Subject: Tumble testers for phone laboratories

We fit out test laboratories. One of our customers, a phone maker, needs an enclosed tumble tester for repeated free falls to IEC 60068-2-31, with a fall of 1,000 mm. We expect to take 30 a year, all to the layout of its first test room.

Each machine tests two samples at a time, up to 1 kg each, and they must never touch. The rate must be adjustable from 5 to 10 falls a minute, and the machine counts the falls. Our customer films every landing. Two high-speed cameras, up to 3 kg each with a 1/4-20 base thread, must have a clear view of where the samples land, under light that doesn't flicker. The cameras take a trigger over BNC.

With everything closed, the machine may take up 1,350 mm in width, 2,150 mm in depth and 1,800 mm in height. The aisles in front and on both sides are free. The floor and the goods lift allow 250 kg. The outlet is single-phase, 230 V, with 560 W left on its circuit. The room is dry and heated.

Operators change samples all day, so loading must be quick, and nobody may be able to reach moving parts (ISO 13857). Impact surfaces wear, and a technician must be able to renew each one by itself. For larger repairs, the rotating part has to come out at the front on the site's floor trolley, which is 750 mm wide and rolls over an edge of 5 mm at most.

This is mid-priced laboratory equipment: cost matters, but not ahead of repeatable results. We understand that you have machining, welding and assembly in house, and the usual suppliers for sheet metal, castings, mouldings, rubber, coatings, profiles and electrical work.

---

**What a fall of one metre asks for**

The standard fixes most of the barrel's inside: a chute 275 mm wide, a pocket at each end that holds the sample until it slips out, and a steel floor backed by wood. With a 1,000 mm fall the barrel is 1,175 mm long inside. Its end bars and screws sweep a radius of about 673 mm.

Each half turn gives one fall, so 5 to 10 falls a minute means 2.5 to 5 rpm. A 1 m fall takes √(2 × 1/9.81) = 0.45 s. At 5 rpm the barrel turns 13.5° in that time and its floor moves on by 588 × sin 13.5° = 137 mm. At 7.5 rpm it would move 204 mm, and I expect the sample to strike the far wall. The controller therefore stops at 10 falls and normally runs at 9.

The load cases are two 1 kg samples at the floor's radius, the barrel's own weight (about 80 kg, estimated), a landing of 9.8 J, and a barrel out of balance while its floors are off.

**Two chambers, one barrel**

One wide chamber would let the samples collide. Two separate barrels would keep them apart, but each end of a barrel takes about 124 mm for hub, shaft and bearing. Two more ends bring the width from 1,190 to nearly 1,440 mm, over the limit. So two chambers, each 337 mm wide, are welded side by side and turn together.

A through shaft would cross the fall path. I use two stub shafts on flanges, which leave the inside free.

**Fitting the sweep into the cage**

The axis stands 886.5 mm above the floor. That leaves 36 mm under the roof and about 213 mm below the barrel. The cage is 1,500 mm deep and 1,600 mm high.

Its side and rear rails lie 100 mm above the floor, and the door leaves about 120 mm. Through such gaps a hand can reach the barrel. The clutch limits an end bar's push to about 75 N, but that is no guard. So skirts of 3 mm polycarbonate hang from these rails and from the door's sill, down to 15 mm above the floor. Cables pass through openings 20 mm wide. ISO 13857 asks for 120 mm behind slots of up to 20 mm; from the skirts' lower edge the barrel is 198 mm up and 118 mm across, √(198² + 118²) = 230 mm away. M6 socket screws hold the skirts, so only a tool frees them. The door's skirt swings away with the door and leaves the trolley's way clear.

A frame of 40 mm steel tube with a 3 mm wall would weigh about 78 kg for the cage's 22.8 m of bars. Slotted 6063 profile weighs about 44 kg. The extra 34 kg would put the machine far over 250 kg, and the profile's slots also hold the panes, nuts and cables. The bars are sawn, tapped M8 in their cores and joined by hidden screws. At 30 machines a year no piece earns its own tooling.

The panes are 4 mm polycarbonate. They slide in bare and are locked by press-in rubber wedges once the frame is tight.

**A barrel built for its own test**

The side and chute walls are laser-cut from 1.5 mm steel. The chute walls are bent, then all are TIG-welded and powder-coated. Laminate liners take the sliding wear. A 4 mm pad on each outer side reaches from chute wall to chute wall and spreads the hub's load. Its middle lies behind the hub's 12 mm plate and carries little, so a 180 mm hole there saves 0.8 kg a pad.

Each impact floor is 3 mm steel on 18 mm plywood, clamped by two aluminium bars and six M6 screws. The screws end under the rubber wedge and outside the chute, so the impact face is bare. Each chamber has its own floor at each end, changed alone. The fatigue life of ledges and welds under the landings isn't shown; it has to be worked out before release.

With both floors off one end, about 11 kg is missing at 0.6 m, which is 65 N m out of balance. The drive's clutch holds only 50 N m. An index pin therefore enters a notched disc at 90 mm radius. It carries 65/0.09 = 720 N against a rating of 1,800 N.

**Turning it**

Two samples ask 2 × 9.81 × 0.588 = 11.5 N m; with a start in 2.5 s I estimate 17 N m. A 0.18 kW motor gives 1.27 N m. Through a 180:1 helical-worm gearbox at 60 % efficiency that is 137 N m, and a slip clutch limits it to 50 N m.

A foot-mounted gearbox with a coupling would need its own aligned seat. This one hangs on the drive shaft, and an arm takes its reaction: 50/0.15 = 333 N. Only the two self-aligning pillow blocks fix the axis. Each carries about 400 N of barrel and samples; gearmotor and arm bring the drive side to about 870 N at most while it turns, against 14 kN. The 25 mm C45 drive shaft is bent most at its bearing: 105 N × 135 mm from the gearmotor and 333 N × 40 mm from the arm make 27.5 N m, and 27,500/1,530 = 18 MPa. The clutch's 50 N m adds 16 MPa of shear. Tripled for fillet and keyway, that makes √(54² + 3 × 48²) = 99 MPa, against about 250 MPa in fatigue.

A spring brake on the motor stops the barrel through the clutch, in about 0.3 s by estimate. One inductive switch counts falls and another finds the loading position.

**Seeing the landing**

Each end of each chamber has a clear 8 mm lid over a window 274 mm wide, which runs down through the wall's bend so that no sill hides the floor. The same lid is the loading hatch: two quarter-turn catches, and friction hinges that hold it open (1.6 N m against 1.15).

At the height of its axis the barrel passes 37 mm behind the door's frame, too little for a lamp 54 mm deep. Lamps on the front posts would block the way out for the barrel. So four flicker-free 60 W lamps and two geared camera heads hang on the door and swing away with it. The upper lamps point 42° down and the lower ones 22°, both through the windows. A lens about 590 mm above the floor looks down by some 16°.

With two 3 kg cameras the door weighs about 52 kg. Its centre is 431 mm from the hinge line, so the top hinge is pulled with 510 × 0.431/1.38 = 159 N; with all the weight on it too, √(510² + 159²) = 534 N, against 750 N. A slotted stay stops the door at 110°.

**Power, controls and cables**

The drive takes 250 W, the lamps 240 W and the controls about 70 W: 560 W together. The cabinet stands on a 200 mm column at the right, in line with the gearmotor behind it. Its door carries the touch panel, main switch and emergency stop.

No cable goes onto the barrel. Lamp and trigger cables run round the back of the cage and cross to the door at the hinge side, which keeps the trolley's way clear. An electric guard lock and the stop button act on a safety relay.

**Assembly and service**

The sides are built flat, joined by the roof rails and glazed, and the column, threshold and roof are added. Of the moving parts, the drive stub goes in first, then the barrel through the front, then the idle stub. The drive plate and gearmotor follow from outside, then come the cabinet, door and lamps. The side and rear skirts go on last, over the cables.

For a barrel change the gearmotor stays. The idle stub comes off, the barrel moves 16 mm to the left and leaves at the front. The threshold between the front posts is a 4 mm strip on the floor, with more than 850 mm between its ends.

**Check against the brief**

- Fall of 1,000 mm: met. Two 1 kg samples, kept apart: met, 17 N m asked and 50 N m given.
- 5 to 10 falls a minute, counted: met for the drive; clean landings at 10 are to be tested, above all with rubbery samples.
- Size: met, about 1,190 wide over hinges and cables, 1,953 deep over the rear skirt's screws with the bare camera heads turned to their worst, and 1,605 high over the roof screws, against 1,350, 2,150 and 1,800 mm.
- Mass: missed by the sum, by about 1 kg; to be weighed. The sum over the assemblies is about 241.4 kg without cameras and cables, and two cameras and two samples add 8 kg. About 11 m of trigger leads, 9 m of lamp cable and 4 m of mains and motor cable add 11 × 0.04 + 9 × 0.055 + 4 × 0.1 = 1.3 kg by estimate. Together that is 250.7 kg against 250, without the cabinet's wires. The roof must go from 4 to 3 mm, which saves 0.96 × 1.5 × 1.2 = 1.7 kg. Without cameras and samples the first machine may weigh 242 kg at most; if it weighs more, it has to be lightened.
- 230 V, 560 W: met, with nothing to spare on the ratings; in use the motor gives 17 × 0.52/0.6 = 15 W of its 180 W.
- Cameras: heads carry 5 kg against 3, on a 1/4-20 screw, met; BNC triggers, met. Brightness, the view through door pane and lid, and shake of the door-mounted cameras at each landing are to be tested.
- Floors changed singly: met. Barrel out on the trolley: met for width and edge, 4 mm against 5 with the threshold lowered to the floor after levelling.
- Quick loading: to be tested with operators.
- No reach to moving parts: met through the gaps, missed in a power cut. With the skirts on, no gap under the cage or the door is wider than 20 mm, and the barrel is 230 mm away against the 120 mm that ISO 13857 asks; from the 13 mm gap at the door's hinges it is √(115² + 77²) = 138 mm. Without power the guard lock lets go, and in the 0.3 s until the barrel stops a hand moves 1,600 × 0.3 = 480 mm (ISO 13855). The door needs a lock that stays shut without power. The feet may lift the cage by 5 mm at most, or the gap under the skirts grows past 20 mm.
- Price: not costed; the parts list has to be priced first.

design.py (build123d, millimetres) builds the pieces and their assembly, and ends with product, the parts list, where each made piece names the folder of its shop programs. Its other words: bodies: what moves as one, the first standing still; joins: how the copies of a body hold; joints: a tree, each at 0 in the pose drawn; stops: copies that meet at the end of a range; loops: pins that close a linkage; couples: gears, screws, belts and cables; cables: drawn only; order: each copy with the way it comes from, and how far; show: about six seconds of the product at work; yearly: how many are made in a year; spec: the ratings, loads, sizes and flows of such a product; drives: what moves each axis; tools: tool points with their payload; unit: two parts of one bought reducer or screw. Part 1 of 5:

FILE: design.py
"""Tumble tester for repeated free falls (IEC 60068-2-31), with four camera lamps and two camera heads on its door."""

import math
from collections import defaultdict, namedtuple
from functools import cache

from build123d import *


# ---------------------------------------------------------------- sizes: slotted profile, slot 8
P = 40  # cage, door and camera rails
LAMP_P = 45  # lamp frames
SLOT_W, LIP, SLOT_DEEP, SLOT_ROOM = 8.2, 4.5, 12.2, 20.4  # opening, lip, depth and width of the groove for slot 8 nuts
RIB, SKIN, EDGE_R = 2.2, 1.8, 3  # half the diagonal rib (measured along a side), outer wall, corner radius
CORE_D = 6.8  # core bore, tapping size of M8
CORE_TAP, FOOT_TAP, STAY_TAP = 20, 30, 16  # thread depths in the core
KEY_HOLE = 7  # the key reaches a core screw through this hole
CAP_T, CAP_PEG_D = 3, 6.88  # end caps; the ribs of the peg are 7.4 free and are drawn squeezed
CLEAR = {4: 4.5, 5: 5.5, 6: 6.6, 8: 9}  # clearance holes
WASHER_T = {"Washer M6": 1.6, "Washer M8": 1.6, "Heavy washer M8": 4, "Toothed washer M8": 1, "Spring washer M6": 1.5}

# ---------------------------------------------------------------- sizes: cage
WIDTH, DEPTH, HEIGHT = 1160, 1500, 1600
CAGE_W = 960
PANE_T, PANE_IN, GASKET_SHOWS = 4, 11, 2  # thickness, depth in the slot, gasket beyond the profile
PANE_DROP = SLOT_DEEP - PANE_IN  # a pane stands on the floor of its lower slot, and has room to grow at its sides and top
GASKET_DEEP, GASKET_SQUEEZE, GASKET_BARB, GASKET_HEAD, GASKET_PLAY = 9, 0.3, 0.8, 1.5, 1  # wedge strip; the squeeze is that of each side
POST_FOOT = 20  # posts above the floor
FRAME_TOP = HEIGHT - PANE_T
TOP_Z, LOW_Z, WAIST_Z, BAY_Z = FRAME_TOP - P / 2, 120, 830, 1040  # centre lines of the rails
WAIST_TOP, PANE_Z = WAIST_Z + P / 2, (LOW_Z + TOP_Z) / 2
COLUMN_LOW_Z = 70
AXIS_Y = DEPTH / 2
BAY_PITCH = 330  # middle posts, centre to centre
MID_Y = (AXIS_Y - BAY_PITCH / 2, AXIS_Y + BAY_PITCH / 2)
ROOF_RAIL_Y = (AXIS_Y - 350, AXIS_Y + 350)  # clear of the barrel's sweep
LEFT_X, RIGHT_X, COLUMN_X = P / 2, CAGE_W - P / 2, WIDTH - P / 2  # centre lines of the posts
ROOF_SCREWS = [(x, y) for x in (LEFT_X, RIGHT_X) for y in (200, AXIS_Y, DEPTH - 200)] + [(CAGE_W / 2, y) for y in (P / 2, DEPTH - P / 2)]
STRAP_T = 4  # steel of brackets, stays and threshold
THRESHOLD_H, THRESHOLD_SCREW_Z = 70, 50
CAGE_EARTH_Z = 80  # on the lock post's back

# ---------------------------------------------------------------- sizes: door
DOOR_X, DOOR_Z = (53, 902), (124, 1552)
STILE_X = (DOOR_X[0] + P / 2, DOOR_X[1] - P / 2)
CENTRE_X = 505  # the door's upright stands in line with the wall between the chambers
HINGE_X, HINGE_Y, HINGE_Z = (P + DOOR_X[0]) / 2, -8, (148, 524, 1131, 1528)  # the lowest hinge mirrors the highest
HINGE_W, HINGE_H, HINGE_T, HINGE_KNUCKLE, HINGE_SCREWS, HINGE_COVER = 89, 48, 6.5, 14, 24, 1.5
HINGE_ARM = HINGE_X - LEFT_X  # axis to slot
BOND_Z = 240  # earth strap across the hinge
LOCK_Z, LOCK_BOX, LOCK_SCREWS, LOCK_PLATE_W = 830, (45, 40, 120), 60, 98  # guard lock behind the right stile
ARMATURE, LOCK_POLE = (32, 12, 100), 1  # the lock's pole face stands proud and is as large as the armature
LOCK_Y = P + ARMATURE[1] + LOCK_POLE + LOCK_BOX[1] / 2
LOCK_X = CAGE_W - P - 2 * STRAP_T - LOCK_BOX[0] / 2  # on plate and spacer: the centre line of both lock and armature
STRIP_L, STRIP_T, STRIP_REACH, STRIP_GAP, STRIP_GROOVE_AT, STRIP_GROOVE = 650, 2, 30, 2, 8, 4.6  # closes the gap beside the door
STAY_X, STAY_Y, STAY_W, STAY_SLOT = (300, 450), 58, 24, (140, 540)  # door stay: pins on door and cage, ends of its slot
STAY_BLOCK, STAY_BLOCK_SCREWS, SLEEVE_D, SLEEVE_L, SLEEVE_PLAY = (70, 30, 20), 44, 12, (5, 25), 0.3
CABLE_COVER_L, CABLE_COVER_Z = 360, 480  # keeps the lamp cable in the hinge post's slot

# ---------------------------------------------------------------- sizes: skirts, which close the gaps above the floor
SKIRT_T, SKIRT_FOOT, SKIRT_EDGE = 3, 15, 8  # thickness, gap above the floor, edge above the screws
GATE_W, GATE_TOP, GATE_Y = 20, 88, {"left": 94, "right": 180}  # notches for the cables; ISO 13857 asks 120 behind a slot of 20
LEFT_SKIRT, RIGHT_SKIRT = (P + 1, DEPTH - P - 1), (P + GATE_W, DEPTH - P - 1)  # earth wire and lock cable pass before the right one
REAR_SKIRT, DOOR_SKIRT = (P + 1, CAGE_W - P - 1), (57, 902)
SIDE_SKIRT_SCREWS, REAR_SKIRT_SCREWS, DOOR_SKIRT_SCREWS = (130, 500, 1000, 1400), (100, CAGE_W / 2, CAGE_W - 100), (130, 450, 830)
DOOR_SKIRT_NOTCH = (884, 119)  # clears the gap strip beside the door

# ---------------------------------------------------------------- sizes: lamps
FRAME_W = 330
FRAME_X = {"left": 154, "right": 531}
FRAME_DROP = {"left": 44, "right": 0}  # the left frames hang lower, so that their brackets share the upright
UPPER_TILT, UPPER_PIVOT_Y, UPPER_PIVOT_Z, UPPER_BAR = 42, 45, 1266, (-238, 59)  # bar ends are measured from the pivot
LOWER_TILT, LOWER_PIVOT_Y, LOWER_PIVOT_Z, LOWER_BAR = 22, 67, 934, (-210, 57)
ARM_L = 120
LEFT_BRACKET_X = 100  # the left frames reach the left stile through spacers
LEFT_GAP = FRAME_X["left"] - LEFT_BRACKET_X
STUB_L, SPACER_D = 57, 35
BRACKET_H, BRACKET_FOOT, BRACKET_SLOT_AT, BRACKET_SLOT_L, BRACKET_NOSE = 40, 42, 24, 15, 15
SPACER_SCREWS = 24  # the lower left bracket stands on two small screws
BUMPER, BUMPER_T = 30, 2  # on the left lip's end
LIP_AT = LOWER_BAR[0] - LAMP_P / 2
STAY_REACH, STAY_RISE = LOWER_PIVOT_Y - LIP_AT * math.sin(math.radians(LOWER_TILT)), 85
CORNER, CORNER_W, CORNER_T = 40, 30, 5  # die-cast corner bracket
TRAY_T, TRAY_W, TRAY_BACK, TRAY_WING, TRAY_ANGLE = 1.5, 306, 122, 72, 40  # a flat back with a wing above and below
UPPER_TRAY_AT, LOWER_TRAY_AT = -109, -132
LAMP_BOX, LAMP_EARS, LAMP_EAR_T = (232, 54, 114), 84, 4  # lamp inside the tray
LAMP_Y = LAMP_P / 2 + TRAY_T  # the lamp's back
PLUG_Y, PLUG_AT, PLUG_D, PLUG_L = 48, (22, -22), 28, 66
TIE_AT, TIE_SQUARE = -13, 20
SWITCH_BOX, SWITCH_X, SWITCH_ON_ARM, SWITCH_REACH, SWITCH_SCREWS = (74, 32, 74), 490, 20, 51, 20
ROCKER, ROCKER_X, ROCKER_WELL, ROCKER_PIVOT, ROCKER_THROW = (31, 64, 8), (-16, 16), 6, 2, 7  # well and pivot lie below the box's face
SWITCH_NOTCH = (16, 2, 3)  # in the cover's lower edge
SWITCH_ENTRIES, GROMMET_H = [(19, -29), (19, 29)], 3
GRIP_BORE, GRIP_MOUTH, GRIP_WALL, GRIP_PITCH, GRIP_UP, GRIP_L = 5.8, 4.6, 1.4, 9, 5, 10  # twin clip that grips the lamp cables
RAIL_GRIPS, BAR_GRIPS = (45, 165, 285), (-140, -70)
STILE_GRIP_Z = 775  # holds the lower left lamp's loop on the stile
P_CLIP_W, P_CLIP_T, P_CLIP_R, P_CLIP_REACH, P_CLIP_LINER_W = 15, 0.8, 5.3, 13, 18  # DIN 3016, one at each end of the hinge loop
POST_CLIP_Z, SPACER_CLIP_AT = 730, 16

# ---------------------------------------------------------------- sizes: camera mounts
CAMERA_RAIL = {"left": (56, 519), "right": (483, 899)}
CAMERA_RAIL_Z = {"left": 371, "right": 417}
CAMERA_ARM_X = {"left": 316, "right": 677}
CAMERA_ARM_END, HEAD_Y = -327, -280
TRIPOD_D = 9.525  # 3/8-16 UNC, ISO 1222
HEAD_PAN_Z, HEAD_TILT_Z, HEAD_SPLIT_X, HEAD_ROLL_X, HEAD_ROLL_Z = 16, 66, 2, -12, 126  # the head's three axes
HEAD_DRUM_R, HEAD_YOKE_W, HEAD_YOKE_TOP, HEAD_PLATE_AT = 28, 30, 140, (10, 0, 148)
LEAD_HOLDER_Z, LEAD_PITCH, LEAD_HOLDER_Y = 590, 16, -11
CLIP_ROOM, CLIP_WALL = (22, 12), 1.5  # cable clip

# ---------------------------------------------------------------- sizes: barrel, after IEC 60068-2-31
FALL, CHUTE, POCKET, POCKET_L = 1000, 275, 100, 75
HALF_L = (FALL + POCKET + POCKET_L) / 2  # axis to impact floor
FALL_RATE = 9  # falls a minute: a phone then lands mid-floor; above 10 it strikes the far wall of this long barrel, so the controller allows 5 to 10
CHAMBER_W = 337
WALL_T, LINER_T, FLOOR_T, BOARD_T, END_BAR = 1.5, 1.5, 3, 18, 20
CHUTE_Y, POCKET_Y = CHUTE / 2 + LINER_T, CHUTE / 2 + POCKET  # inner faces of the steel
RAMP_Z = FALL - HALF_L
RAMP_TOP = RAMP_Z + POCKET_Y - CHUTE_Y  # 45 degrees
BOARD_END = HALF_L + FLOOR_T + BOARD_T
WALL_END = BOARD_END - 2  # short of the board's back, so that the end bars clamp the board alone
LEDGE, LEDGE_T = END_BAR + 3 * WALL_T, 3  # a floor is clamped on two ledges, one under the wedge and one turned outward, so its face is bare
END_BAR_Y = (LEDGE / 2 - POCKET_Y, CHUTE_Y + (WALL_T + LEDGE) / 2)
END_HOLE, NUT_BLOCK_T = 7.5, 6  # the wide holes take up the welded chambers' tolerance
END_SCREW_PITCH = 92
END_SCREW_X = [(k - 1.5) * END_SCREW_PITCH for k in range(4)]  # from a chamber's middle
WINDOW_SCREW_X = (-157, 157)  # under the window a floor is held at its corners, beside the side walls
FLOOR_SCREWS = [(x, y) for row, y in zip((END_SCREW_X, WINDOW_SCREW_X), END_BAR_Y) for x in row]
FLOOR_ENDS = (1 - POCKET_Y, CHUTE_Y + LEDGE - 2)
FLOOR_Y, FLOOR_SIZE = sum(FLOOR_ENDS) / 2, (CHAMBER_W - 2 * WALL_T - 1, FLOOR_ENDS[1] - FLOOR_ENDS[0])
LINER_W, RAMP_LINER_L = 330, 132
WEDGE, WEDGE_REBATE = (50, 70), (26, 9)  # the rebate covers the pocket's ledge and its nuts
HUB_PAD, HUB_PAD_T, HUB_PAD_EYE = (2 * (CHUTE_Y + WALL_T), 260), 4, 180  # reaches from chute wall to chute wall; the eye saves weight
WINDOW_W, WINDOW_TOP, WINDOW_R, WINDOW_IN_LEDGE = 274, -304, 6, 4  # the window runs through the bend into the ledge, so no sill hides the floor from the cameras
LID_W, LID_FOOT_R, LID_T, LID_RIM_T, LID_PLAY, LID_SINK_D, LID_SINK = 290, 1.5, 8, 3.5, 1, 8.5, 3.5
SEAL_W, SEAL_T = 6, 2  # foam 3 thick under each lid, squeezed by a third
WIPER_W, WIPER_T = 3, 1.2  # felt under each lid's foot
LID_FOOT, LID_HEAD = WALL_T + LID_PLAY - HALF_L, WINDOW_TOP + SEAL_W
LID_TOP = SEAL_T + LID_RIM_T
KNOB_AT, KNOB_D, KNOB_H = (115, -190), 16, 16  # from the hinge; above the camera's sight lines to the floor
LID_HINGE_X, LID_HINGE_Z, LID_HINGE_UP, LID_HINGE_L, LID_KNUCKLE = (-85, 85), -293, 9, 56, 8
LID_LEAF, LID_LEAF_T, LEAF_HOLES_AT = 27, 2, 20
LID_SCREW_X, WALL_STUD_X = (-8, 8), (-20, 20)  # on each hinge; staggered, so that the open lid's nuts pass those on the wall
CATCH_X, CATCH_Z, CATCH_L, CATCH_W, CATCH_T, CATCH_RAMP, CATCH_FIN = 154, -548, 22, 16, 6, 4, 14  # one at each side of the lid
CATCH_PIVOT_D, CATCH_TAIL, CATCH_FOOT, CATCH_LUG, CATCH_TURN = 7, 20, 3, 60, 90
CATCH_TOP = LID_TOP + CATCH_T + 1.1

# ---------------------------------------------------------------- sizes: shafts and drive
BLOCK_H, BLOCK_L, BLOCK_A, BLOCK_E, BLOCK_G, BLOCK_TOP, BLOCK_BODY = 36.5, 140, 38, 105, 15, 71, 25  # pillow block, size 205
BLOCK_SEAT, BLOCK_B, BLOCK_SHORT, BLOCK_BO, BLOCK_RIM, BLOCK_GRUB_AT = 52, 34.1, 14.3, 17, 33.7, 3.8
AXIS_Z = WAIST_TOP + BLOCK_H
BEAM_X = P + P / 2
HUB_PLATE, HUB_PLATE_T, HUB_STUDS = 240, 12, 200
FLANGE_D, FLANGE_T, FLANGE_L, FLANGE_HUB_D, FLANGE_PCD, FLANGE_SET_AT, FLANGE_ROOT_R = 200, 14, 51, 64, 160, 30, 4
DOWEL_D, DOWEL_L, DOWEL_SEAT, DOWEL_HOLE, DOWEL_AT = 6, 20, 5.98, 6.2, (FLANGE_PCD / 2, 0)  # clocks the barrel to each flange, and so to the flag
ACCESS_D = 8  # a long key reaches the uppermost screw of each flange from outside the cage
BORE, SHAFT_D, COLLAR_D, PILOT_L, LEAD_IN, CENTRE_DEEP = 25, 24.98, 32, 6, 1, 4
KEY_W, KEY_H, KEY_DEEP, KEYWAY_TO = 8, 7, 4, 15.8  # DIN 6885
HUB_KEY_L, HUB_KEY_AT, DRIVE_KEY_L = 40, 25, 50
VANE_T, VANE_W, VANE_PCD, VANE_TAP, COUNT_R, HOME_R = 6, 30, 46, 12, 112, 132
INDEX_R, INDEX_RIM, INDEX_SLOT, INDEX_COUNT, INDEX_ANGLE = 90, 97, 12.5, 12, 150  # service lock: the pin's radius, the notched disc, and where the pin stands
PLUNGER_D, PLUNGER_PITCH, PLUNGER_L, PLUNGER_AF, PLUNGER_HEX, PLUNGER_KNOB = 20, 1.5, 52, 22, 10, (33, 32)  # index plunger M20 x 1.5
PIN_D, PIN_TRAVEL = 12, 12
SENSOR_L, SENSOR_GAP, SENSOR_HOLE = 80, 2.5, 12.5
DRIVE_PLATE_T, DRIVE_PLATE_SCREWS = 10, 170
DRIVE_PLATE_HOLE = BORE + 1  # the shaft runs clear in it, and rests in it while the barrel is off
DRIVE_PLATE_Z = (WAIST_Z + BAY_Z) / 2
GEAR_RATIO, GEAR_FLANGE_D, GEAR_PCD, GEAR_AT, GEAR_CENTRES, GEAR_SLEEVE_L, GEAR_TOP, GEAR_TOP_T = 180, 140, 115, 90, 50, 92, 190, 8
GEAR_SET_AT, INPUT_SET_AT = 56, 176  # set screws in the hollow output and input shafts
TORQUE_ARM_T, TORQUE_ARM_GAP, TORQUE_PIN_AT, TORQUE_EYE_R, BUSH_D, BUSH_L = 10, 5, (120, 90), 22, 25, 12  # the gearbox hangs on the shaft
TORQUE_ARM_HOLE = 45
TORQUE_SLEEVE_L, BUSH_SQUEEZE = TORQUE_ARM_T + 2 * TORQUE_ARM_GAP, 0.5  # the bush is drawn free, into its seat and its sleeve
MOTOR_P, MOTOR_LA, MOTOR_BOLTS, MOTOR_N, MOTOR_T, MOTOR_D, MOTOR_E = 90, 10, 75, 60, 2.5, 11, 23  # IEC 63 B14
MOTOR_AC, MOTOR_LB, MOTOR_AD, MOTOR_BOX, MOTOR_KEY, MOTOR_GA = 122, 190, 104, 80, 4, 12.5
BRAKE_D, BRAKE_L = 76, 32  # between end shield and fan
MOTOR_RPM, CLUTCH_NM = 1350, 50
HUB_AT = CHAMBER_W + HUB_PAD_T + HUB_PLATE_T
FLANGE_X = {"left": CENTRE_X - HUB_AT, "right": CENTRE_X + HUB_AT}  # shaft sizes count outward from here
BLOCK_AT = {"left": FLANGE_X["left"] - BEAM_X, "right": RIGHT_X - FLANGE_X["right"]}
COLLAR_END = {side: at - (BLOCK_B - BLOCK_SHORT) for side, at in BLOCK_AT.items()}
GEAR_X = CAGE_W + DRIVE_PLATE_T + TORQUE_ARM_GAP + TORQUE_ARM_T + GEAR_AT
DRIVE_KEY_AT = GEAR_X - FLANGE_X["right"]
SHAFT_END = {"left": BLOCK_AT["left"] + 16, "right": DRIVE_KEY_AT + GEAR_SET_AT + 6}

# ---------------------------------------------------------------- sizes: control cabinet
CAB_T = 1.5
CAB_W, CAB_H, CAB_Y, CAB_RIM = WIDTH - CAGE_W, 722, (3, 158), 15
CAB_X, CAB_Z = CAGE_W + CAB_W / 2, WAIST_TOP + CAB_H / 2  # middle; the places below count from here
CAB_FLOOR_SCREWS, CAB_SIDE_SCREW_Z = (-50, 40), 310
PANEL_W, PANEL_H, PANEL_X, PANEL_Y, PANEL_DEEP = 192, 714, -2, -9, 10  # the cabinet's door
CAB_HINGE_X, CAB_HINGE_Y, CAB_HINGE_Z, CAB_SWING = CAB_W / 2, -3, (-277, 277), 130
CAB_LEAF_T, CAB_LEAF_SCREWS = 2, [(18, -8), (18, -26)]  # back from the hinge's axis, and down
SCREEN_AT, SCREEN_BEZEL, SCREEN_CUT, SCREEN_GLASS = (0, 168), (184, 142), (156, 122), (132, 100)
SCREEN_LED_AT = (-48, 57)
SCREEN_DEEP, CLAMP_PITCH, CLAMP_Z, CLAMP_SCREW_AT = 40, 130, -14, 6
MAIN_AT, MAIN_PLATE, MAIN_SCREWS, MAIN_HOLE = (-42, 278), 64, 48, 12
STOP_AT, STOP_HOLE = (47, 283), 22.3
CAM_AT, CAM_HOLE, CAM_FLATS = (-45, 0), 19.2, 16.2
CAM_L, CAM_W, CAM_T, CAM_RAMP = 46, 16, 3, (10, 2.4)
DOOR_SEAL_W, DOOR_SEAL_WALL = 8, 1.2
RATING_AT, RATING, RATING_T, RATING_RIVETS = (2, -92), (126, 122), 1, 7
PANEL_EARTH_AT, FLOOR_EARTH_AT, UNDER_EARTH_AT = (10, 94), (-20, 45), (-40, 52)
LUG_T, LUG_L, LUG_UP = 0.8, 20, 2.5  # ring terminals
SADDLE_AT, SADDLE_UP, SADDLE_ROOM = (38.5, 46), 31, (25, 3.8)  # grips the leads on the door
GLAND_HOLE, BNC_HOLE = 16.2, 9.7
GLAND_X, GLAND_Y, GLAND_H = (-66, -22, 22, 66), (74, 118), 23
GLANDS = {name: (GLAND_X[i], GLAND_Y[j]) for name, i, j in (("motor", 0, 1), ("lamps", 1, 1), ("mains", 2, 1), ("count", 3, 1), ("home", 3, 0), ("lock", 2, 0))}
BNC_AT, BNC_OUT, BNC_PLUG_L = [(x, GLAND_Y[0]) for x in GLAND_X[:2]], 5, 32
BOARD_W, BOARD_H, BOARD_SHEET, BOARD_SCREWS, STANDOFF_L, STANDOFF_D = 164, 678, 4, (140, 654), 8, 7.1  # mounting plate
DIN_L, DIN_X, DIN_SCREWS, DIN_ROWS, DIN_H = 130, -15, 100, (255, 125, -20, -190), 7.5  # EN 60715 rail 35 x 7.5
DUCT_X, DUCT_W, DUCT_H, DUCT_L, DUCT_SCREWS, DUCT_PITCH = 67, 26, 44, 600, 500, 25
Module = namedtuple("Module", "row x w h deep poles")  # a unit on a rail
MODULES = {
    "Main breaker": Module(0, -58, 36, 85, 68, 2),
    "Lamp breaker": Module(0, -20, 36, 85, 68, 2),
    "Control fuse": Module(0, 10, 18, 80, 60, 1),
    "Controller": Module(1, -28, 100, 90, 75, 14),
    "Safety relay": Module(1, 36, 22.5, 100, 90, 3),
    "Power supply": Module(2, -59, 40, 90, 90, 4),
    "Mains filter": Module(2, -17, 38, 85, 60, 3),
    "Contactor": Module(2, 27, 45, 58, 57, 4),
    "Inverter": Module(3, -45, 68, 128, 96, 7),
    "Terminal row": Module(3, 21, 52, 48, 40, 10),
}

# ---------------------------------------------------------------- sizes: cutting list of the profiles
# taps: thread depth at the start and at the end; holes: (distance from the start, direction in the section, diameter)
Bar = namedtuple("Bar", "length taps holes size closed bore", defaults=((0, 0), (), P, False, CORE_D))
BOTH = (CORE_TAP, CORE_TAP)


def key_holes(way, start, *stations):
    return tuple((at - start, way, KEY_HOLE) for at in stations)


SIDE_HOLES = key_holes("y", POST_FOOT, LOW_Z, TOP_Z)
MID_FOOT = LOW_Z + P / 2
BAR_X = (LAMP_P / 2, FRAME_W - LAMP_P / 2)  # centre lines of a lamp frame's bars
BARS = {
    "Corner post": Bar(FRAME_TOP - POST_FOOT, (FOOT_TAP, 0), SIDE_HOLES + key_holes("x", POST_FOOT, LOW_Z, TOP_Z)),
    "Lock post": Bar(FRAME_TOP - POST_FOOT, (FOOT_TAP, 0), SIDE_HOLES + key_holes("x", POST_FOOT, COLUMN_LOW_Z, WAIST_Z, TOP_Z)),
    "Low side rail": Bar(DEPTH - 2 * P, BOTH, key_holes("y", P, *MID_Y, AXIS_Y)),
    "Top side rail": Bar(DEPTH - 2 * P, BOTH, key_holes("y", P, *MID_Y) + key_holes("x", P, *ROOF_RAIL_Y)),
    "Idle post": Bar(TOP_Z - LOW_Z - P, BOTH),
    "Drive post": Bar(TOP_Z - LOW_Z - P, BOTH, key_holes("y", MID_FOOT, WAIST_Z, BAY_Z)),
    "Drive rail": Bar(BAY_PITCH - P, BOTH),
    "Cross rail": Bar(CAGE_W - 2 * P, BOTH),
    "Leg": Bar(LOW_Z - P / 2 - POST_FOOT, (FOOT_TAP, CORE_TAP)),
    "Bearing beam": Bar(BAY_PITCH + P, holes=((P / 2, "x", CLEAR[8]), (BAY_PITCH + P / 2, "x", CLEAR[8]))),
    "Column post": Bar(WAIST_Z - P / 2 - POST_FOOT, (FOOT_TAP, CORE_TAP), key_holes("x", POST_FOOT, COLUMN_LOW_Z)),
    "Column top rail": Bar(CAB_W - CAP_T, (CORE_TAP, 0), key_holes("x", CAGE_W, COLUMN_X)),
    "Column low rail": Bar(CAB_W - P, BOTH),
    "Door stile": Bar(DOOR_Z[1] - DOOR_Z[0], holes=key_holes("x", DOOR_Z[0], DOOR_Z[0] + P / 2, DOOR_Z[1] - P / 2)),
    "Door rail": Bar(DOOR_X[1] - DOOR_X[0] - 2 * P, BOTH, key_holes("x", DOOR_X[0] + P, CENTRE_X)),
    "Door upright": Bar(DOOR_Z[1] - DOOR_Z[0] - 2 * P, BOTH),
    "Left camera rail": Bar(CAMERA_RAIL["left"][1] - CAMERA_RAIL["left"][0], holes=key_holes("y", CAMERA_RAIL["left"][0], CAMERA_ARM_X["left"])),
    "Right camera rail": Bar(CAMERA_RAIL["right"][1] - CAMERA_RAIL["right"][0]),
    "Left camera arm": Bar(-P - CAMERA_ARM_END, (0, CORE_TAP)),
    "Right camera arm": Bar(-CAP_T - CAMERA_ARM_END),
    "Upper lamp bar": Bar(UPPER_BAR[1] - UPPER_BAR[0], (CORE_TAP, 0), size=LAMP_P, closed=True),
    "Lower lamp bar": Bar(LOWER_BAR[1] - LOWER_BAR[0], (CORE_TAP, 0), size=LAMP_P, closed=True),
    "Lamp arm": Bar(ARM_L, (0, CORE_TAP), key_holes("y", CAP_T, LAMP_P / 2), LAMP_P),
    "Lamp cross rail": Bar(FRAME_W, holes=key_holes("y", 0, *BAR_X), size=LAMP_P),
    "Left lip": Bar(FRAME_W + LEFT_GAP, (STAY_TAP, 0), key_holes("x", -LEFT_GAP, *BAR_X), LAMP_P, True),
    "Right lip": Bar(FRAME_W, (STAY_TAP, 0), key_holes("x", 0, *BAR_X), LAMP_P, True),
    "Upper spacer": Bar(STUB_L, holes=((STUB_L / 2, "x", CLEAR[8]),), size=LAMP_P),
    "Lower spacer": Bar(LEFT_GAP, size=LAMP_P, bore=CLEAR[8]),
}

# the openings that the panes close: width, height
OPENINGS = {
    "Side pane": (MID_Y[0] - P / 2 - P, TOP_Z - LOW_Z - P),
    "Idle bay pane": (BAY_PITCH - P, TOP_Z - LOW_Z - P),
    "Low drive pane": (BAY_PITCH - P, WAIST_Z - LOW_Z - P),
    "Top drive pane": (BAY_PITCH - P, TOP_Z - BAY_Z - P),
    "Rear pane": (CAGE_W - 2 * P, TOP_Z - LOW_Z - P),
    "Left door pane": (CENTRE_X - STILE_X[0] - P, DOOR_Z[1] - DOOR_Z[0] - 2 * P),
    "Right door pane": (STILE_X[1] - CENTRE_X - P, DOOR_Z[1] - DOOR_Z[0] - 2 * P),
    "Column pane": (CAB_W - P, WAIST_Z - COLUMN_LOW_Z - P),
}

# each pane's wedge strips: the upright pair, and the level pair between them
GASKETS = {
    "Side pane": ("Tall gasket", "Side gasket"),
    "Idle bay pane": ("Tall gasket", "Bay gasket"),
    "Low drive pane": ("Low drive gasket", "Bay gasket"),
    "Top drive pane": ("Top drive gasket", "Bay gasket"),
    "Rear pane": ("Tall gasket", "Rear gasket"),
    "Left door pane": ("Tall door gasket", "Left door gasket"),
    "Right door pane": ("Tall door gasket", "Right door gasket"),
    "Column pane": ("Column gasket", "Column rail gasket"),
}
GASKET_L = {strip: room - GASKET_PLAY for name, (w, h) in OPENINGS.items() for strip, room in zip(GASKETS[name], (h, w - 2 * GASKET_SHOWS))}

X, Y, Z = Vector(1, 0, 0), Vector(0, 1, 0), Vector(0, 0, 1)
UP, DOWN = (Align.CENTER, Align.CENTER, Align.MIN), (Align.CENTER, Align.CENTER, Align.MAX)
CUT = Mode.SUBTRACT


def seat(point, z_dir=Z, x_dir=None):
    """A place at a point, with the piece's z along z_dir."""
    return Plane(origin=point, z_dir=z_dir, x_dir=x_dir or (Y if abs(Vector(z_dir).X) > 0.9 else X)).location


def ring(diameter, count, start=0):
    """Points on a bolt circle."""
    return [(diameter / 2 * math.cos(a), diameter / 2 * math.sin(a)) for a in (math.radians(start + 360 * k / count) for k in range(count))]


def corners(w, h):
    return [(i * w / 2, j * h / 2) for i in (-1, 1) for j in (-1, 1)]


# ================================================================ profiles
@cache
def profile_section(size, closed):
    """Four grooves, four corner hollows and a core bore. A closed profile has a skin over the groove that faces -y."""
    half, floor = size / 2, size / 2 - SLOT_DEEP
    with BuildSketch() as section:
        RectangleRounded(size, size, EDGE_R)
        for turn in (0, 90, 180, 270):
            mouth = half - SKIN if closed and turn == 180 else half + 1
            side = [(floor - RIB, floor), (SLOT_ROOM / 2, SLOT_ROOM / 2 + RIB), (SLOT_ROOM / 2, half - LIP), (SLOT_W / 2, half - LIP), (SLOT_W / 2, mouth)]
            Polygon(*side, *[(-x, y) for x, y in reversed(side)], align=None, rotation=turn, mode=CUT)
        hollow = half - SLOT_ROOM / 2 - 2 * SKIN
        with Locations(*corners(*[size - 2 * SKIN - hollow] * 2)):
            Rectangle(hollow, hollow, mode=CUT)
        Circle(CORE_D / 2, mode=CUT)
    return section.sketch


def profile_bar(name):
    """A length of profile along z, with its core threads and cross holes."""
    bar = BARS[name]
    with BuildPart() as piece:
        extrude(profile_section(bar.size, bar.closed), amount=bar.length)
        if bar.bore > CORE_D:
            Cylinder(bar.bore / 2, bar.length, align=UP, mode=CUT)
        for depth, end, align in zip(bar.taps, (0, bar.length), (UP, DOWN)):
            if depth:
                with Locations((0, 0, end)):
                    Cylinder(4, depth, align=align, mode=CUT)  # M8
        for at, way, d in bar.holes:
            with Locations(seat((0, 0, at), X if way == "x" else Y)):
                Cylinder(d / 2, 2 * bar.size, mode=CUT)
    return piece.part


def make_corner_post():
    return profile_bar("Corner post")


def make_lock_post():
    return profile_bar("Lock post")


def make_low_side_rail():
    return profile_bar("Low side rail")


def make_top_side_rail():
    return profile_bar("Top side rail")


def make_idle_post():
    return profile_bar("Idle post")


def make_drive_post():
    return profile_bar("Drive post")


def make_drive_rail():
    return profile_bar("Drive rail")


def make_cross_rail():
    return profile_bar("Cross rail")


def make_leg():
    return profile_bar("Leg")


def make_bearing_beam():
    return profile_bar("Bearing beam")


def make_column_post():
    return profile_bar("Column post")


def make_column_top_rail():
    return profile_bar("Column top rail")


def make_column_low_rail():
    return profile_bar("Column low rail")


def make_door_stile():
    return profile_bar("Door stile")


def make_door_rail():
    return profile_bar("Door rail")


def make_door_upright():
    return profile_bar("Door upright")


def make_left_camera_rail():
    return profile_bar("Left camera rail")


def make_right_camera_rail():
    return profile_bar("Right camera rail")


def make_left_camera_arm():
    return profile_bar("Left camera arm")


def make_right_camera_arm():
    return profile_bar("Right camera arm")


def make_upper_lamp_bar():
    return profile_bar("Upper lamp bar")


def make_lower_lamp_bar():
    return profile_bar("Lower lamp bar")


def make_lamp_arm():
    return profile_bar("Lamp arm")


def make_lamp_cross_rail():
    return profile_bar("Lamp cross rail")


def make_left_lip():
    return profile_bar("Left lip")


def make_right_lip():
    return profile_bar("Right lip")


def make_upper_spacer():
    return profile_bar("Upper spacer")


def make_lower_spacer():
    return profile_bar("Lower spacer")


# ================================================================ panes
def pane(name):
    w, h = OPENINGS[name]
    with BuildPart() as piece:
        with BuildSketch():
            RectangleRounded(w + 2 * PANE_IN, h + 2 * PANE_IN, 3)
        extrude(amount=PANE_T)
    return piece.part


def make_side_pane():
    return pane("Side pane")


def make_idle_bay_pane():
    with BuildPart() as piece:
        add(pane("Idle bay pane"))
        with Locations((0, AXIS_Z + FLANGE_PCD / 2 - PANE_Z + PANE_DROP)):
            Hole(ACCESS_D / 2)
    return piece.part


def make_low_drive_pane():
    return pane("Low drive pane")


def make_top_drive_pane():
    return pane("Top drive pane")


def make_rear_pane():
    return pane("Rear pane")


def make_left_door_pane():
    return pane("Left door pane")


def make_right_door_pane():
    return pane("Right door pane")


def make_column_pane():
    return pane("Column pane")


def make_roof():
    with BuildPart() as roof:
        with BuildSketch():
            RectangleRounded(CAGE_W, DEPTH, EDGE_R)
            with Locations(*[(x - CAGE_W / 2, y - DEPTH / 2) for x, y in ROOF_SCREWS]):
                Circle(4, mode=CUT)  # room for the sheet to grow
        extrude(amount=PANE_T)
    return roof.part


def skirt(ends, rail_z, screws, gate=None):
    """A strip that hangs from a rail. Its x runs along the rail and its y up from the floor, both counted as in the cage."""
    top = rail_z + SKIRT_EDGE
    with BuildPart() as strip:
        with BuildSketch():
            with Locations((sum(ends) / 2, (SKIRT_FOOT + top) / 2)):
                RectangleRounded(ends[1] - ends[0], top - SKIRT_FOOT, 3)
            with Locations(*[(x, rail_z) for x in screws]):
                Circle(4, mode=CUT)  # room to grow, as in the roof
            if gate:
                with Locations((gate, SKIRT_FOOT)):
                    SlotOverall(2 * (GATE_TOP - SKIRT_FOOT), GATE_W, rotation=90, mode=CUT)
        extrude(amount=SKIRT_T)
    return strip.part


def make_left_skirt():
    return skirt(LEFT_SKIRT, LOW_Z, SIDE_SKIRT_SCREWS, GATE_Y["left"])


def make_right_skirt():
    return skirt(RIGHT_SKIRT, LOW_Z, SIDE_SKIRT_SCREWS, GATE_Y["right"])


def make_rear_skirt():
    return skirt(REAR_SKIRT, LOW_Z, REAR_SKIRT_SCREWS)


def make_door_skirt():
    x, z = DOOR_SKIRT_NOTCH
    with BuildPart() as strip:
        add(skirt(DOOR_SKIRT, DOOR_Z[0] + P / 2, DOOR_SKIRT_SCREWS))
        with BuildSketch():
            with Locations((x + P, z + P)):
                RectangleRounded(2 * P, 2 * P, 3)
        extrude(amount=SKIRT_T, mode=CUT)
    return strip.part


# ================================================================ bent sheet
def sheet_section(points, t, plane):
    """The section of a sheet whose one face runs through the points. The metal lies to the left; the inner bend radius is t."""
    face = [Vector(*p) for p in points]
    ways = [(b - a).normalized() for a, b in zip(face, face[1:])]
    lefts = [Z.cross(way) for way in ways]
    mitres = [lefts[0], *[(a + b) / (1 + a.dot(b)) for a, b in zip(lefts, lefts[1:])], lefts[-1]]
    back = [p + m * t for p, m in zip(face, mitres)]
    with BuildSketch(plane) as section:
        Polygon(*face, *reversed(back), align=None)
        for k, (a, b) in enumerate(zip(ways, ways[1:]), 1):
            outer, inner = (face[k], back[k]) if a.cross(b).Z > 0 else (back[k], face[k])
            fillet(section.vertices().sort_by_distance(inner)[0], t)
            fillet(section.vertices().sort_by_distance(outer)[0], 2 * t)
    return section.sketch


def make_threshold():
    """Ties the front posts at floor level, low enough for the barrel trolley."""
    half = CAGE_W / 2 - P
    with BuildPart() as strip:
        extrude(sheet_section([(-half, THRESHOLD_H), (-half, 0), (half, 0), (half, THRESHOLD_H)], STRAP_T, Plane.XZ), amount=P / 2, both=True)
        with Locations(seat((0, 0, THRESHOLD_SCREW_Z), X)):
            Cylinder(CLEAR[8] / 2, CAGE_W, mode=CUT)
    return strip.part


def angle_strap(reach, rise=0):
    """An angle with its heel on the z axis: a foot along x, and a leg along y with an eye at reach and rise."""
    with BuildPart() as strap:
        extrude(sheet_section([(0, reach + BRACKET_H), (0, 0), (BRACKET_FOOT, 0)], STRAP_T, Plane.XY), amount=rise + BRACKET_H, both=True)
        root, half = 5 * STRAP_T, BRACKET_H / 2
        with BuildSketch(Plane.YZ) as leg:
            if rise:
                with BuildLine():
                    Polyline((reach, rise + half), (root, half), (0, half), (0, -half), (root + half, -half), (reach + half, rise - half), (reach + half, rise + half), close=True)
                make_face()
            else:
                Rectangle(reach + BRACKET_NOSE, BRACKET_H, align=(Align.MIN, Align.CENTER))
            fillet(leg.vertices().group_by(Axis.X)[-1], 5)
            with Locations((reach, rise)):
                Circle(CLEAR[8] / 2, mode=CUT)
        extrude(amount=BRACKET_FOOT, mode=Mode.INTERSECT)
    return strap.part


def lamp_bracket(reach, rise=0, screw=8, heights=(0,)):
    with BuildPart() as bracket:
        add(angle_strap(reach, rise))
        with BuildSketch(Plane.XZ):
            with Locations(*[(BRACKET_SLOT_AT, z) for z in heights]):
                SlotOverall(BRACKET_SLOT_L, CLEAR[screw])
        extrude(amount=-STRAP_T, mode=CUT)
    return bracket.part


def make_upper_bracket():
    return lamp_bracket(UPPER_PIVOT_Y)


def make_lower_bracket():
    return lamp_bracket(LOWER_PIVOT_Y)


def make_spacer_bracket():
    return lamp_bracket(LOWER_PIVOT_Y, screw=6, heights=(-SPACER_SCREWS / 2, SPACER_SCREWS / 2))


def make_lip_stay():
    return lamp_bracket(STAY_REACH, STAY_RISE)


def make_switch_bracket():
    with BuildPart() as bracket:
        add(angle_strap(SWITCH_REACH))
        with Locations(*[seat((BRACKET_SLOT_AT, 0, z), Y) for z in (-SWITCH_SCREWS / 2, SWITCH_SCREWS / 2)]):
            Cylinder(CLEAR[4] / 2, 3 * STRAP_T, mode=CUT)
    return bracket.part


def make_tray():
    """A lamp's hood. Its back lies on y = 0, against the bars of its frame, and its wings screen the light."""
    half, wing = TRAY_BACK / 2, Vector(0, TRAY_WING).rotate(Axis.Z, -TRAY_ANGLE)
    with BuildPart() as tray:
        extrude(sheet_section([(wing.X, half + wing.Y), (0, half), (0, -half), (wing.X, -half - wing.Y)], TRAY_T, Plane.YZ), amount=TRAY_W / 2, both=True)
        with Locations(*[seat((x, 0, z), Y) for x, z in corners(FRAME_W - LAMP_P, LAMP_EARS)]):
            Cylinder(CLEAR[6] / 2, 4 * TRAY_T, mode=CUT)
    return tray.part


def make_tie_bar():
    length = FRAME_W - 2 * LAMP_P
    with BuildPart() as bar:
        Box(length, TIE_SQUARE, TIE_SQUARE)
        with GridLocations(length - CORNER, 0, 2, 1):
            Cylinder(4, TIE_SQUARE, mode=CUT)  # M8
    return bar.part


def make_spacer_disc():
    with BuildPart() as disc:
        Cylinder(SPACER_D / 2, LEFT_GAP - LAMP_P, align=UP)
        chamfer(disc.edges().filter_by(GeomType.CIRCLE), 0.5)
        Hole(CLEAR[8] / 2)
    return disc.part


def make_lock_plate():
    """x runs back from the post's slot."""
    with BuildPart() as plate:
        with BuildSketch():
            with Locations((LOCK_PLATE_W / 2 - 18, 0)):
                RectangleRounded(LOCK_PLATE_W, ARMATURE[2], 5)
            for x, d in ((0, CLEAR[8]), (LOCK_Y - P / 2, CLEAR[5])):
                with Locations((x, -LOCK_SCREWS / 2), (x, LOCK_SCREWS / 2)):
                    Circle(d / 2, mode=CUT)
        extrude(amount=STRAP_T)
    return plate.part


def make_lock_spacer():
    with BuildPart() as spacer:
        with BuildSketch():
            RectangleRounded(LOCK_BOX[1], ARMATURE[2], 5)
            with GridLocations(0, LOCK_SCREWS, 1, 2):
                Circle(CLEAR[5] / 2, mode=CUT)
        extrude(amount=STRAP_T)
    return spacer.part


def make_door_stay():
    """Its eye lies on the origin; the far end of its slot stops the door."""
    with BuildPart() as stay:
        with BuildSketch():
            SlotCenterPoint((STAY_SLOT[1] / 2, 0), (STAY_SLOT[1], 0), STAY_W)
            SlotCenterPoint((sum(STAY_SLOT) / 2, 0), (STAY_SLOT[1], 0), SLEEVE_D + SLEEVE_PLAY, mode=CUT)
            Circle((SLEEVE_D + SLEEVE_PLAY) / 2, mode=CUT)
        extrude(amount=STRAP_T)
    return stay.part


def make_stay_block():
    """Carries a pin of the door stay; its face toward -y lies on a rail."""
    with BuildPart() as block:
        Box(*STAY_BLOCK)
        with Locations((0, STAY_Y - P - STAY_BLOCK[1] / 2)):
            Hole(4)  # M8
        with Locations(*[seat((x, 0, 0), Y) for x in (-STAY_BLOCK_SCREWS / 2, STAY_BLOCK_SCREWS / 2)]):
            Hole(CLEAR[6] / 2)
    return block.part


# ================================================================ barrel: the origin lies on its axis, x runs along it from a chamber's left face
WALL_LINE = [(-CHUTE_Y - LEDGE, -WALL_END), (-CHUTE_Y - LEDGE, -HALF_L), (-CHUTE_Y, -HALF_L), (-CHUTE_Y, RAMP_Z), (-POCKET_Y, RAMP_TOP), (-POCKET_Y, WALL_END)]  # a chute wall's inner face
CATCH_Y = CATCH_Z - LID_HINGE_Z  # a lid and its fittings count y from the hinge
HINGE_STUDS = [(at + x, LEAF_HOLES_AT) for at in LID_HINGE_X for x in WALL_STUD_X]
LID_SCREWS = [(at + x, -LEAF_HOLES_AT) for at in LID_HINGE_X for x in LID_SCREW_X]
PIVOT_STUDS, TAIL_STUDS = [[(side * CATCH_X, CATCH_Y - side * back) for side in (-1, 1)] for back in (0, CATCH_TAIL)]


def window_shape(width, head, foot, head_r, foot_r=0):
    """The outline of a window, or of what closes it, between two heights of the barrel."""
    with BuildSketch() as shape:
        with Locations((0, head - LID_HINGE_Z)):
            Rectangle(width, head - foot, align=(Align.CENTER, Align.MAX))
        fillet(shape.vertices().group_by(Axis.Y)[-1], head_r)
        if foot_r:
            fillet(shape.vertices().group_by(Axis.Y)[0], foot_r)
    return shape.sketch


def make_chute_wall():
    """Chute, ramp and pocket in one sheet, with the lid's window and a floor's ledge at its straight end."""
    with BuildPart() as wall:
        extrude(sheet_section(WALL_LINE, WALL_T, Plane.YZ), amount=CHAMBER_W, dir=X)
        with BuildSketch(Plane(origin=(CHAMBER_W / 2, -CHUTE_Y, LID_HINGE_Z), x_dir=X, z_dir=-Y)):
            add(window_shape(WINDOW_W, WINDOW_TOP, -HALF_L, WINDOW_R))
            with Locations(*HINGE_STUDS, *PIVOT_STUDS, *TAIL_STUDS):
                Circle(2)  # clinch studs M4, flush inside
        extrude(amount=2 * WALL_T, mode=CUT)
        with BuildSketch(Plane(origin=(CHAMBER_W / 2, 0, -HALF_L))):
            with Locations((0, -CHUTE_Y)):
                RectangleRounded(WINDOW_W, 2 * WINDOW_IN_LEDGE, WINDOW_IN_LEDGE - 2 * WALL_T)
            with Locations(*[(x, -END_BAR_Y[1]) for x in WINDOW_SCREW_X]):
                Circle(END_HOLE / 2)
        extrude(amount=WALL_T, mode=CUT)
    return wall.part


def make_side_wall():
    """A chamber's side: a flat sheet that fits between both chute walls and ties their ledges."""
    with BuildPart() as wall:
        with BuildSketch() as outline:
            Polygon(*WALL_LINE, *[(-y, -z) for y, z in WALL_LINE], align=None)
            for before, at, after in zip(*[[Vector(p) for p in WALL_LINE[k:]] for k in range(3)]):
                radius = 2 * WALL_T if (at - before).cross(after - at).Z > 0 else WALL_T
                fillet([outline.vertices().sort_by_distance(at * half)[0] for half in (1, -1)], radius)
        extrude(amount=WALL_T)
    return wall.part


def make_pocket_ledge():
    """Fillet-welded inside the pocket's wall, on the side that faces the wedge."""
    with BuildPart() as ledge:
        with BuildSketch():
            Rectangle(FLOOR_SIZE[0], LEDGE)
            with Locations(*[(x, 0) for x in END_SCREW_X]):
                Circle(4.35, mode=CUT)  # clinch nuts M6
        extrude(amount=LEDGE_T)
    return ledge.part


def make_hub_pad():
    """Welded on each outer side wall; it holds the hub's studs and leads their load into both chute walls."""
    with BuildPart() as pad:
        with BuildSketch():
            RectangleRounded(*HUB_PAD, 5)
            Circle(HUB_PAD_EYE / 2, mode=CUT)
            with Locations(*corners(HUB_STUDS, HUB_STUDS)):
                Circle(3, mode=CUT)  # clinch studs M6
        extrude(amount=HUB_PAD_T)
    return pad.part


def floor_sheet(thickness):
    with BuildPart() as sheet:
        with BuildSketch():
            RectangleRounded(*FLOOR_SIZE, 2)
            with Locations(*[(x, y - FLOOR_Y) for x, y in FLOOR_SCREWS]):
                Circle(END_HOLE / 2, mode=CUT)
        extrude(amount=thickness)
    return sheet.part


def make_impact_plate():
    return floor_sheet(FLOOR_T)


def make_backing_board():
    return floor_sheet(BOARD_T)


def floor_bar(screws):
    """Clamps one edge of one floor, so that each floor is changed by itself."""
    with BuildPart() as bar:
        Box(CHAMBER_W - 1, END_BAR, END_BAR)
        with Locations(*[(x, 0) for x in screws]):
            Cylinder(CLEAR[6] / 2, END_BAR, mode=CUT)
    return bar.part


def make_end_bar():
    return floor_bar(END_SCREW_X)


def make_window_bar():
    return floor_bar(WINDOW_SCREW_X)


def make_nut_block():
    """Tacked on the outward ledge at each side of the window; it leads the floor's blows into the chute wall and the side wall."""
    with BuildPart() as block:
        Box(END_BAR, END_BAR, NUT_BLOCK_T, align=UP)
        Hole(3)  # M6
    return block.part


def liner(length):
    with BuildPart() as sheet:
        with BuildSketch():
            RectangleRounded(LINER_W, length, 2)
        extrude(amount=LINER_T)
    return sheet.part


def make_chute_liner():
    return liner(RAMP_Z - 2 - WINDOW_TOP)


def make_ramp_liner():
    return liner(RAMP_LINER_L)


def make_pocket_wedge():
    (base, high), (wide, deep) = WEDGE, WEDGE_REBATE
    with BuildPart() as wedge:
        with BuildSketch(Plane.YZ):
            Polygon((wide, 0), (wide, -deep), (0, -deep), (0, -high), (2, -high), (base, -2), (base, 0), align=None)
        extrude(amount=LINER_W / 2, both=True)
    return wedge.part


def make_lid():
    """Its outer face lies on z = 0. Its step fills the window, between the levels of liner and steel, so a falling sample meets no edge."""
    with BuildPart() as lid:
        extrude(window_shape(LID_W, LID_HEAD, LID_FOOT, WINDOW_R, LID_FOOT_R), amount=LID_RIM_T)
        extrude(window_shape(WINDOW_W - 2 * LID_PLAY, WINDOW_TOP - LID_PLAY, LID_FOOT, WINDOW_R - LID_PLAY, LID_FOOT_R), amount=LID_T)
        with Locations(*[(-x, y, LID_T) for x, y in (*LID_SCREWS, KNOB_AT)]):
            CounterBoreHole(CLEAR[4] / 2, LID_SINK_D / 2, LID_SINK)
    return lid.part


# ================================================================ shafts: z runs outward along the barrel's axis, keys lie toward +x
VANE_SCREWS = ring(VANE_PCD, 4, 45)


def make_hub_plate():
    with BuildPart() as plate:
        with BuildSketch():
            RectangleRounded(HUB_PLATE, HUB_PLATE, 20)
        extrude(amount=HUB_PLATE_T)
        with Locations((0, 0, HUB_PLATE_T)):
            CounterSinkHole(BORE / 2, BORE / 2 + LEAD_IN, counter_sink_angle=90)  # takes the shaft's pilot
        with Locations(*ring(FLANGE_PCD, 6, 30)):
            Hole(4)  # M8
        with Locations(*corners(HUB_STUDS, HUB_STUDS)):
            Hole(CLEAR[6] / 2)
        with Locations(DOWEL_AT):
            Hole(DOWEL_SEAT / 2)
    return plate.part


def make_barrel_flange():
    with BuildPart() as flange:
        with BuildSketch(Plane.XZ) as section:
            Polygon((BORE / 2, 0), (FLANGE_D / 2, 0), (FLANGE_D / 2, FLANGE_T), (FLANGE_HUB_D / 2, FLANGE_T), (FLANGE_HUB_D / 2, FLANGE_L), (BORE / 2, FLANGE_L), align=None)
            root = section.vertices().sort_by_distance((FLANGE_HUB_D / 2, FLANGE_T))[0]
            chamfer([v for v in section.vertices() if v != root], LEAD_IN)
            fillet(section.vertices().sort_by_distance((FLANGE_HUB_D / 2, FLANGE_T))[0], FLANGE_ROOT_R)
        revolve(axis=Axis.Z)
        Box(KEYWAY_TO, KEY_W, FLANGE_L, align=(Align.MIN, Align.CENTER, Align.MIN), mode=CUT)
        with Locations(*ring(FLANGE_PCD, 6, 30)):
            Hole(CLEAR[8] / 2)
        with Locations(DOWEL_AT):
            Hole(DOWEL_HOLE / 2)
        with Locations(*[(x, y, FLANGE_L) for x, y in VANE_SCREWS]):
            Cylinder(3, VANE_TAP, align=DOWN, mode=CUT)  # M6, for the flag
            Cylinder(2.5, VANE_TAP + 1, align=DOWN, mode=CUT)
        with Locations(seat((0, 0, FLANGE_SET_AT), X)):
            Cylinder(3, FLANGE_HUB_D, align=UP, mode=CUT)  # M6, set screw on the key
    return flange.part


def stub_shaft(side, keys):
    """Pilot and flange seat, collar, bearing seat. keys: (middle, length) of each keyway."""
    r, collar, end = SHAFT_D / 2, COLLAR_END[side], SHAFT_END[side]
    with BuildPart() as shaft:
        with BuildSketch(Plane.XZ) as section:
            Polygon((0, -PILOT_L), (r, -PILOT_L), (r, FLANGE_L), (COLLAR_D / 2, FLANGE_L), (COLLAR_D / 2, collar), (r, collar), (r, end), (0, end), align=None)
            chamfer([v for v in section.vertices() if v.X > 1 and not FLANGE_L - 1 < v.Y < collar + 1], LEAD_IN)
            chamfer(section.vertices().group_by(Axis.X)[-1], 0.5)
            fillet([v for v in section.vertices() if abs(v.X - r) < 0.01 and FLANGE_L - 1 < v.Y < collar + 1], 0.4)
        revolve(axis=Axis.Z)
        with Locations((0, 0, end)):
            Cone(0, CENTRE_DEEP * math.tan(math.radians(30)), CENTRE_DEEP, align=DOWN, mode=CUT)  # centre hole
        with BuildSketch(Plane.YZ.offset(BORE / 2 - KEY_DEEP)):
            for at, length in keys:
                with Locations((0, at)):
                    SlotOverall(length, KEY_W, rotation=90)
        extrude(amount=KEY_H, mode=CUT)
    return shaft.part


SHAFT_KEYS = {"left": [(HUB_KEY_AT, HUB_KEY_L)], "right": [(HUB_KEY_AT, HUB_KEY_L), (DRIVE_KEY_AT, DRIVE_KEY_L)]}

def make_idle_shaft():
    return stub_shaft("left", SHAFT_KEYS["left"])


def make_drive_shaft():
    return stub_shaft("right", SHAFT_KEYS["right"])


def make_flag():
    """A notched disc with two arms. Both arms pass the counting switch, one for each fall; only the long arm reaches the home switch.
    The index pin enters a notch and locks the barrel at every 30 degrees; the notches also let the key through to the flange's screws."""
    with BuildPart() as flag:
        with BuildSketch():
            Circle(INDEX_RIM)
            with Locations(((COUNT_R - HOME_R) / 2 - 1, 0)):
                RectangleRounded(COUNT_R + HOME_R + 18, VANE_W, 4)
            with PolarLocations((FLANGE_PCD / 2 + INDEX_RIM) / 2, INDEX_COUNT):
                SlotCenterToCenter(INDEX_RIM - FLANGE_PCD / 2, INDEX_SLOT, mode=CUT)
            Circle(COLLAR_D / 2 + 0.25, mode=CUT)
            with Locations(*VANE_SCREWS):
                Circle(CLEAR[6] / 2, mode=CUT)
        extrude(amount=VANE_T)
    return flag.part


DRIVE_PLATE_BOLTS = [(x, y + DRIVE_PLATE_Z - AXIS_Z) for x, y in corners(BAY_PITCH, DRIVE_PLATE_SCREWS)]
SENSOR_AT = [(COUNT_R, 0), (-HOME_R, 0)]
INDEX_AT, = ring(2 * INDEX_R, 1, INDEX_ANGLE)
SUNK_HEAD_D = 17.92  # ISO 10642 M8


def make_drive_plate():
    """Closes the drive bay and carries the switches, the index plunger and the torque arm's pin. The origin lies on the barrel's axis, on the inner face.
    With the barrel off, the gearmotor tips the shaft in its self-aligning bearing; the middle hole catches it before the flag meets a switch."""
    with BuildPart() as plate:
        with BuildSketch():
            with Locations((0, DRIVE_PLATE_Z - AXIS_Z)):
                RectangleRounded(BAY_PITCH + P, BAY_Z - WAIST_Z + P, 6)
            Circle(DRIVE_PLATE_HOLE / 2, mode=CUT)
            with Locations(*DRIVE_PLATE_BOLTS, TORQUE_PIN_AT):
                Circle(CLEAR[8] / 2, mode=CUT)
            with Locations(*SENSOR_AT):
                Circle(SENSOR_HOLE / 2, mode=CUT)
            with Locations(INDEX_AT):
                Circle(PLUNGER_D / 2, mode=CUT)  # M20 x 1.5
            with Locations((0, FLANGE_PCD / 2)):
                Circle(ACCESS_D / 2, mode=CUT)
        extrude(amount=DRIVE_PLATE_T)
    return plate.part


def make_torque_arm():
    """Screwed to the gearbox. Its rubber bush takes the drive's reaction and lets the gearbox follow the shaft's run-out."""
    root, pin = GEAR_FLANGE_D / 2, Vector(TORQUE_PIN_AT)
    flanks = [pin.normalized().rotate(Axis.Z, side * math.degrees(math.acos((root - TORQUE_EYE_R) / pin.length))) for side in (-1, 1)]
    with BuildPart() as arm:
        with BuildSketch():
            Circle(root)
            Polygon(flanks[0] * root, pin + flanks[0] * TORQUE_EYE_R, pin + flanks[1] * TORQUE_EYE_R, flanks[1] * root, align=None)
            with Locations(pin):
                Circle(TORQUE_EYE_R)
                Circle(BUSH_D / 2, mode=CUT)
            Circle(TORQUE_ARM_HOLE / 2, mode=CUT)
        extrude(amount=TORQUE_ARM_T)
        with Locations(*[seat((x, y, 0), -Z) for x, y in ring(GEAR_PCD, 4, 45)]):
            CounterSinkHole(CLEAR[8] / 2, SUNK_HEAD_D / 2, counter_sink_angle=90)
    return arm.part


# ================================================================ control cabinet
CAB_HINGES = list(zip(("Cabinet hinge", "Upper cabinet hinge"), CAB_HINGE_Z, (1, -1)))  # name, height, and the way its pin points
CAB_LEAF_HOLES = [(CAB_HINGE_Y + y, at + way * z) for _, at, way in CAB_HINGES for y, z in CAB_LEAF_SCREWS]


def make_cabinet_shell():
    """Back and both sides. The origin lies at the cabinet's middle, in the plane of the posts' fronts."""
    half, front = CAB_W / 2, CAB_Y[0] + CAB_T
    with BuildPart() as shell:
        extrude(sheet_section([(half, front), (half, CAB_Y[1]), (-half, CAB_Y[1]), (-half, front)], CAB_T, Plane.XY), amount=CAB_H / 2 - CAB_T, both=True)
        with Locations(seat((-half, P / 2, CAB_SIDE_SCREW_Z), X)):
            Cylinder(CLEAR[6] / 2, 4 * CAB_T, mode=CUT)
        with Locations(*[seat((x, CAB_Y[1], z), Y) for x, z in corners(*BOARD_SCREWS)]):
            Cylinder(STANDOFF_D / 2, 4 * CAB_T, mode=CUT)
        with Locations(*[seat((half, y, z), X) for y, z in CAB_LEAF_HOLES]):
            Cylinder(2.7, 4 * CAB_T, mode=CUT)  # clinch nuts M4
    return shell.part


def cabinet_end(holes):
    with BuildPart() as end:
        with BuildSketch() as outline:
            with Locations((0, CAB_Y[1])):
                Rectangle(CAB_W, CAB_Y[1] - CAB_Y[0] - CAB_T, align=(Align.CENTER, Align.MAX))
            fillet(outline.vertices().group_by(Axis.Y)[-1], 2 * CAB_T)
            for at, d in holes:
                with Locations(at):
                    Circle(d / 2, mode=CUT)
        extrude(amount=CAB_T)
    return end.part


def make_cabinet_top():
    return cabinet_end([])


def make_cabinet_floor():
    return cabinet_end([*[((x, P / 2), CLEAR[6]) for x in CAB_FLOOR_SCREWS], *[(at, GLAND_HOLE) for at in GLANDS.values()], *[(at, BNC_HOLE) for at in BNC_AT]])


def make_cabinet_rim():
    """The flat front on which the door's gasket and the lock's cam bear."""
    with BuildPart() as rim:
        with BuildSketch():
            Rectangle(CAB_W, CAB_H)
            RectangleRounded(CAB_W - 2 * CAB_RIM, CAB_H - 2 * CAB_RIM, 3, mode=CUT)
        extrude(amount=CAB_T)
    return rim.part


RATING_HOLES = corners(RATING[0] - 2 * RATING_RIVETS, RATING[1] - 2 * RATING_RIVETS)


def make_cabinet_door():
    """A shallow pan, its face on z = 0 and its four flanges toward -z."""
    with BuildPart() as door:
        for plane, half, width in ((Plane.XZ, PANEL_W / 2, PANEL_H), (Plane.YZ, PANEL_H / 2, PANEL_W)):
            pan = sheet_section([(half, -PANEL_DEEP), (half, 0), (-half, 0), (-half, -PANEL_DEEP)], CAB_T, plane.shift_origin((0, 0, 0)))
            extrude(pan, amount=width / 2 - 2 * CAB_T - 0.5, both=True)
        with BuildSketch(Plane.XY.shift_origin((-PANEL_X, 0, 0))):
            with Locations(SCREEN_AT):
                RectangleRounded(*SCREEN_CUT, 2)
            with Locations(MAIN_AT):
                Circle(MAIN_HOLE / 2)
                with GridLocations(MAIN_SCREWS, MAIN_SCREWS, 2, 2):
                    Circle(CLEAR[4] / 2)
            with Locations(STOP_AT):
                Circle(STOP_HOLE / 2)
            with Locations(CAM_AT):
                Circle(CAM_HOLE / 2)
                with Locations((0, CAM_FLATS / 2 + 2), (0, -CAM_FLATS / 2 - 2)):
                    Rectangle(CAM_HOLE, 4, mode=CUT)
            with Locations(RATING_AT):
                with Locations(*RATING_HOLES):
                    Circle(1.6)
        extrude(amount=-CAB_T, mode=CUT)
    return door.part
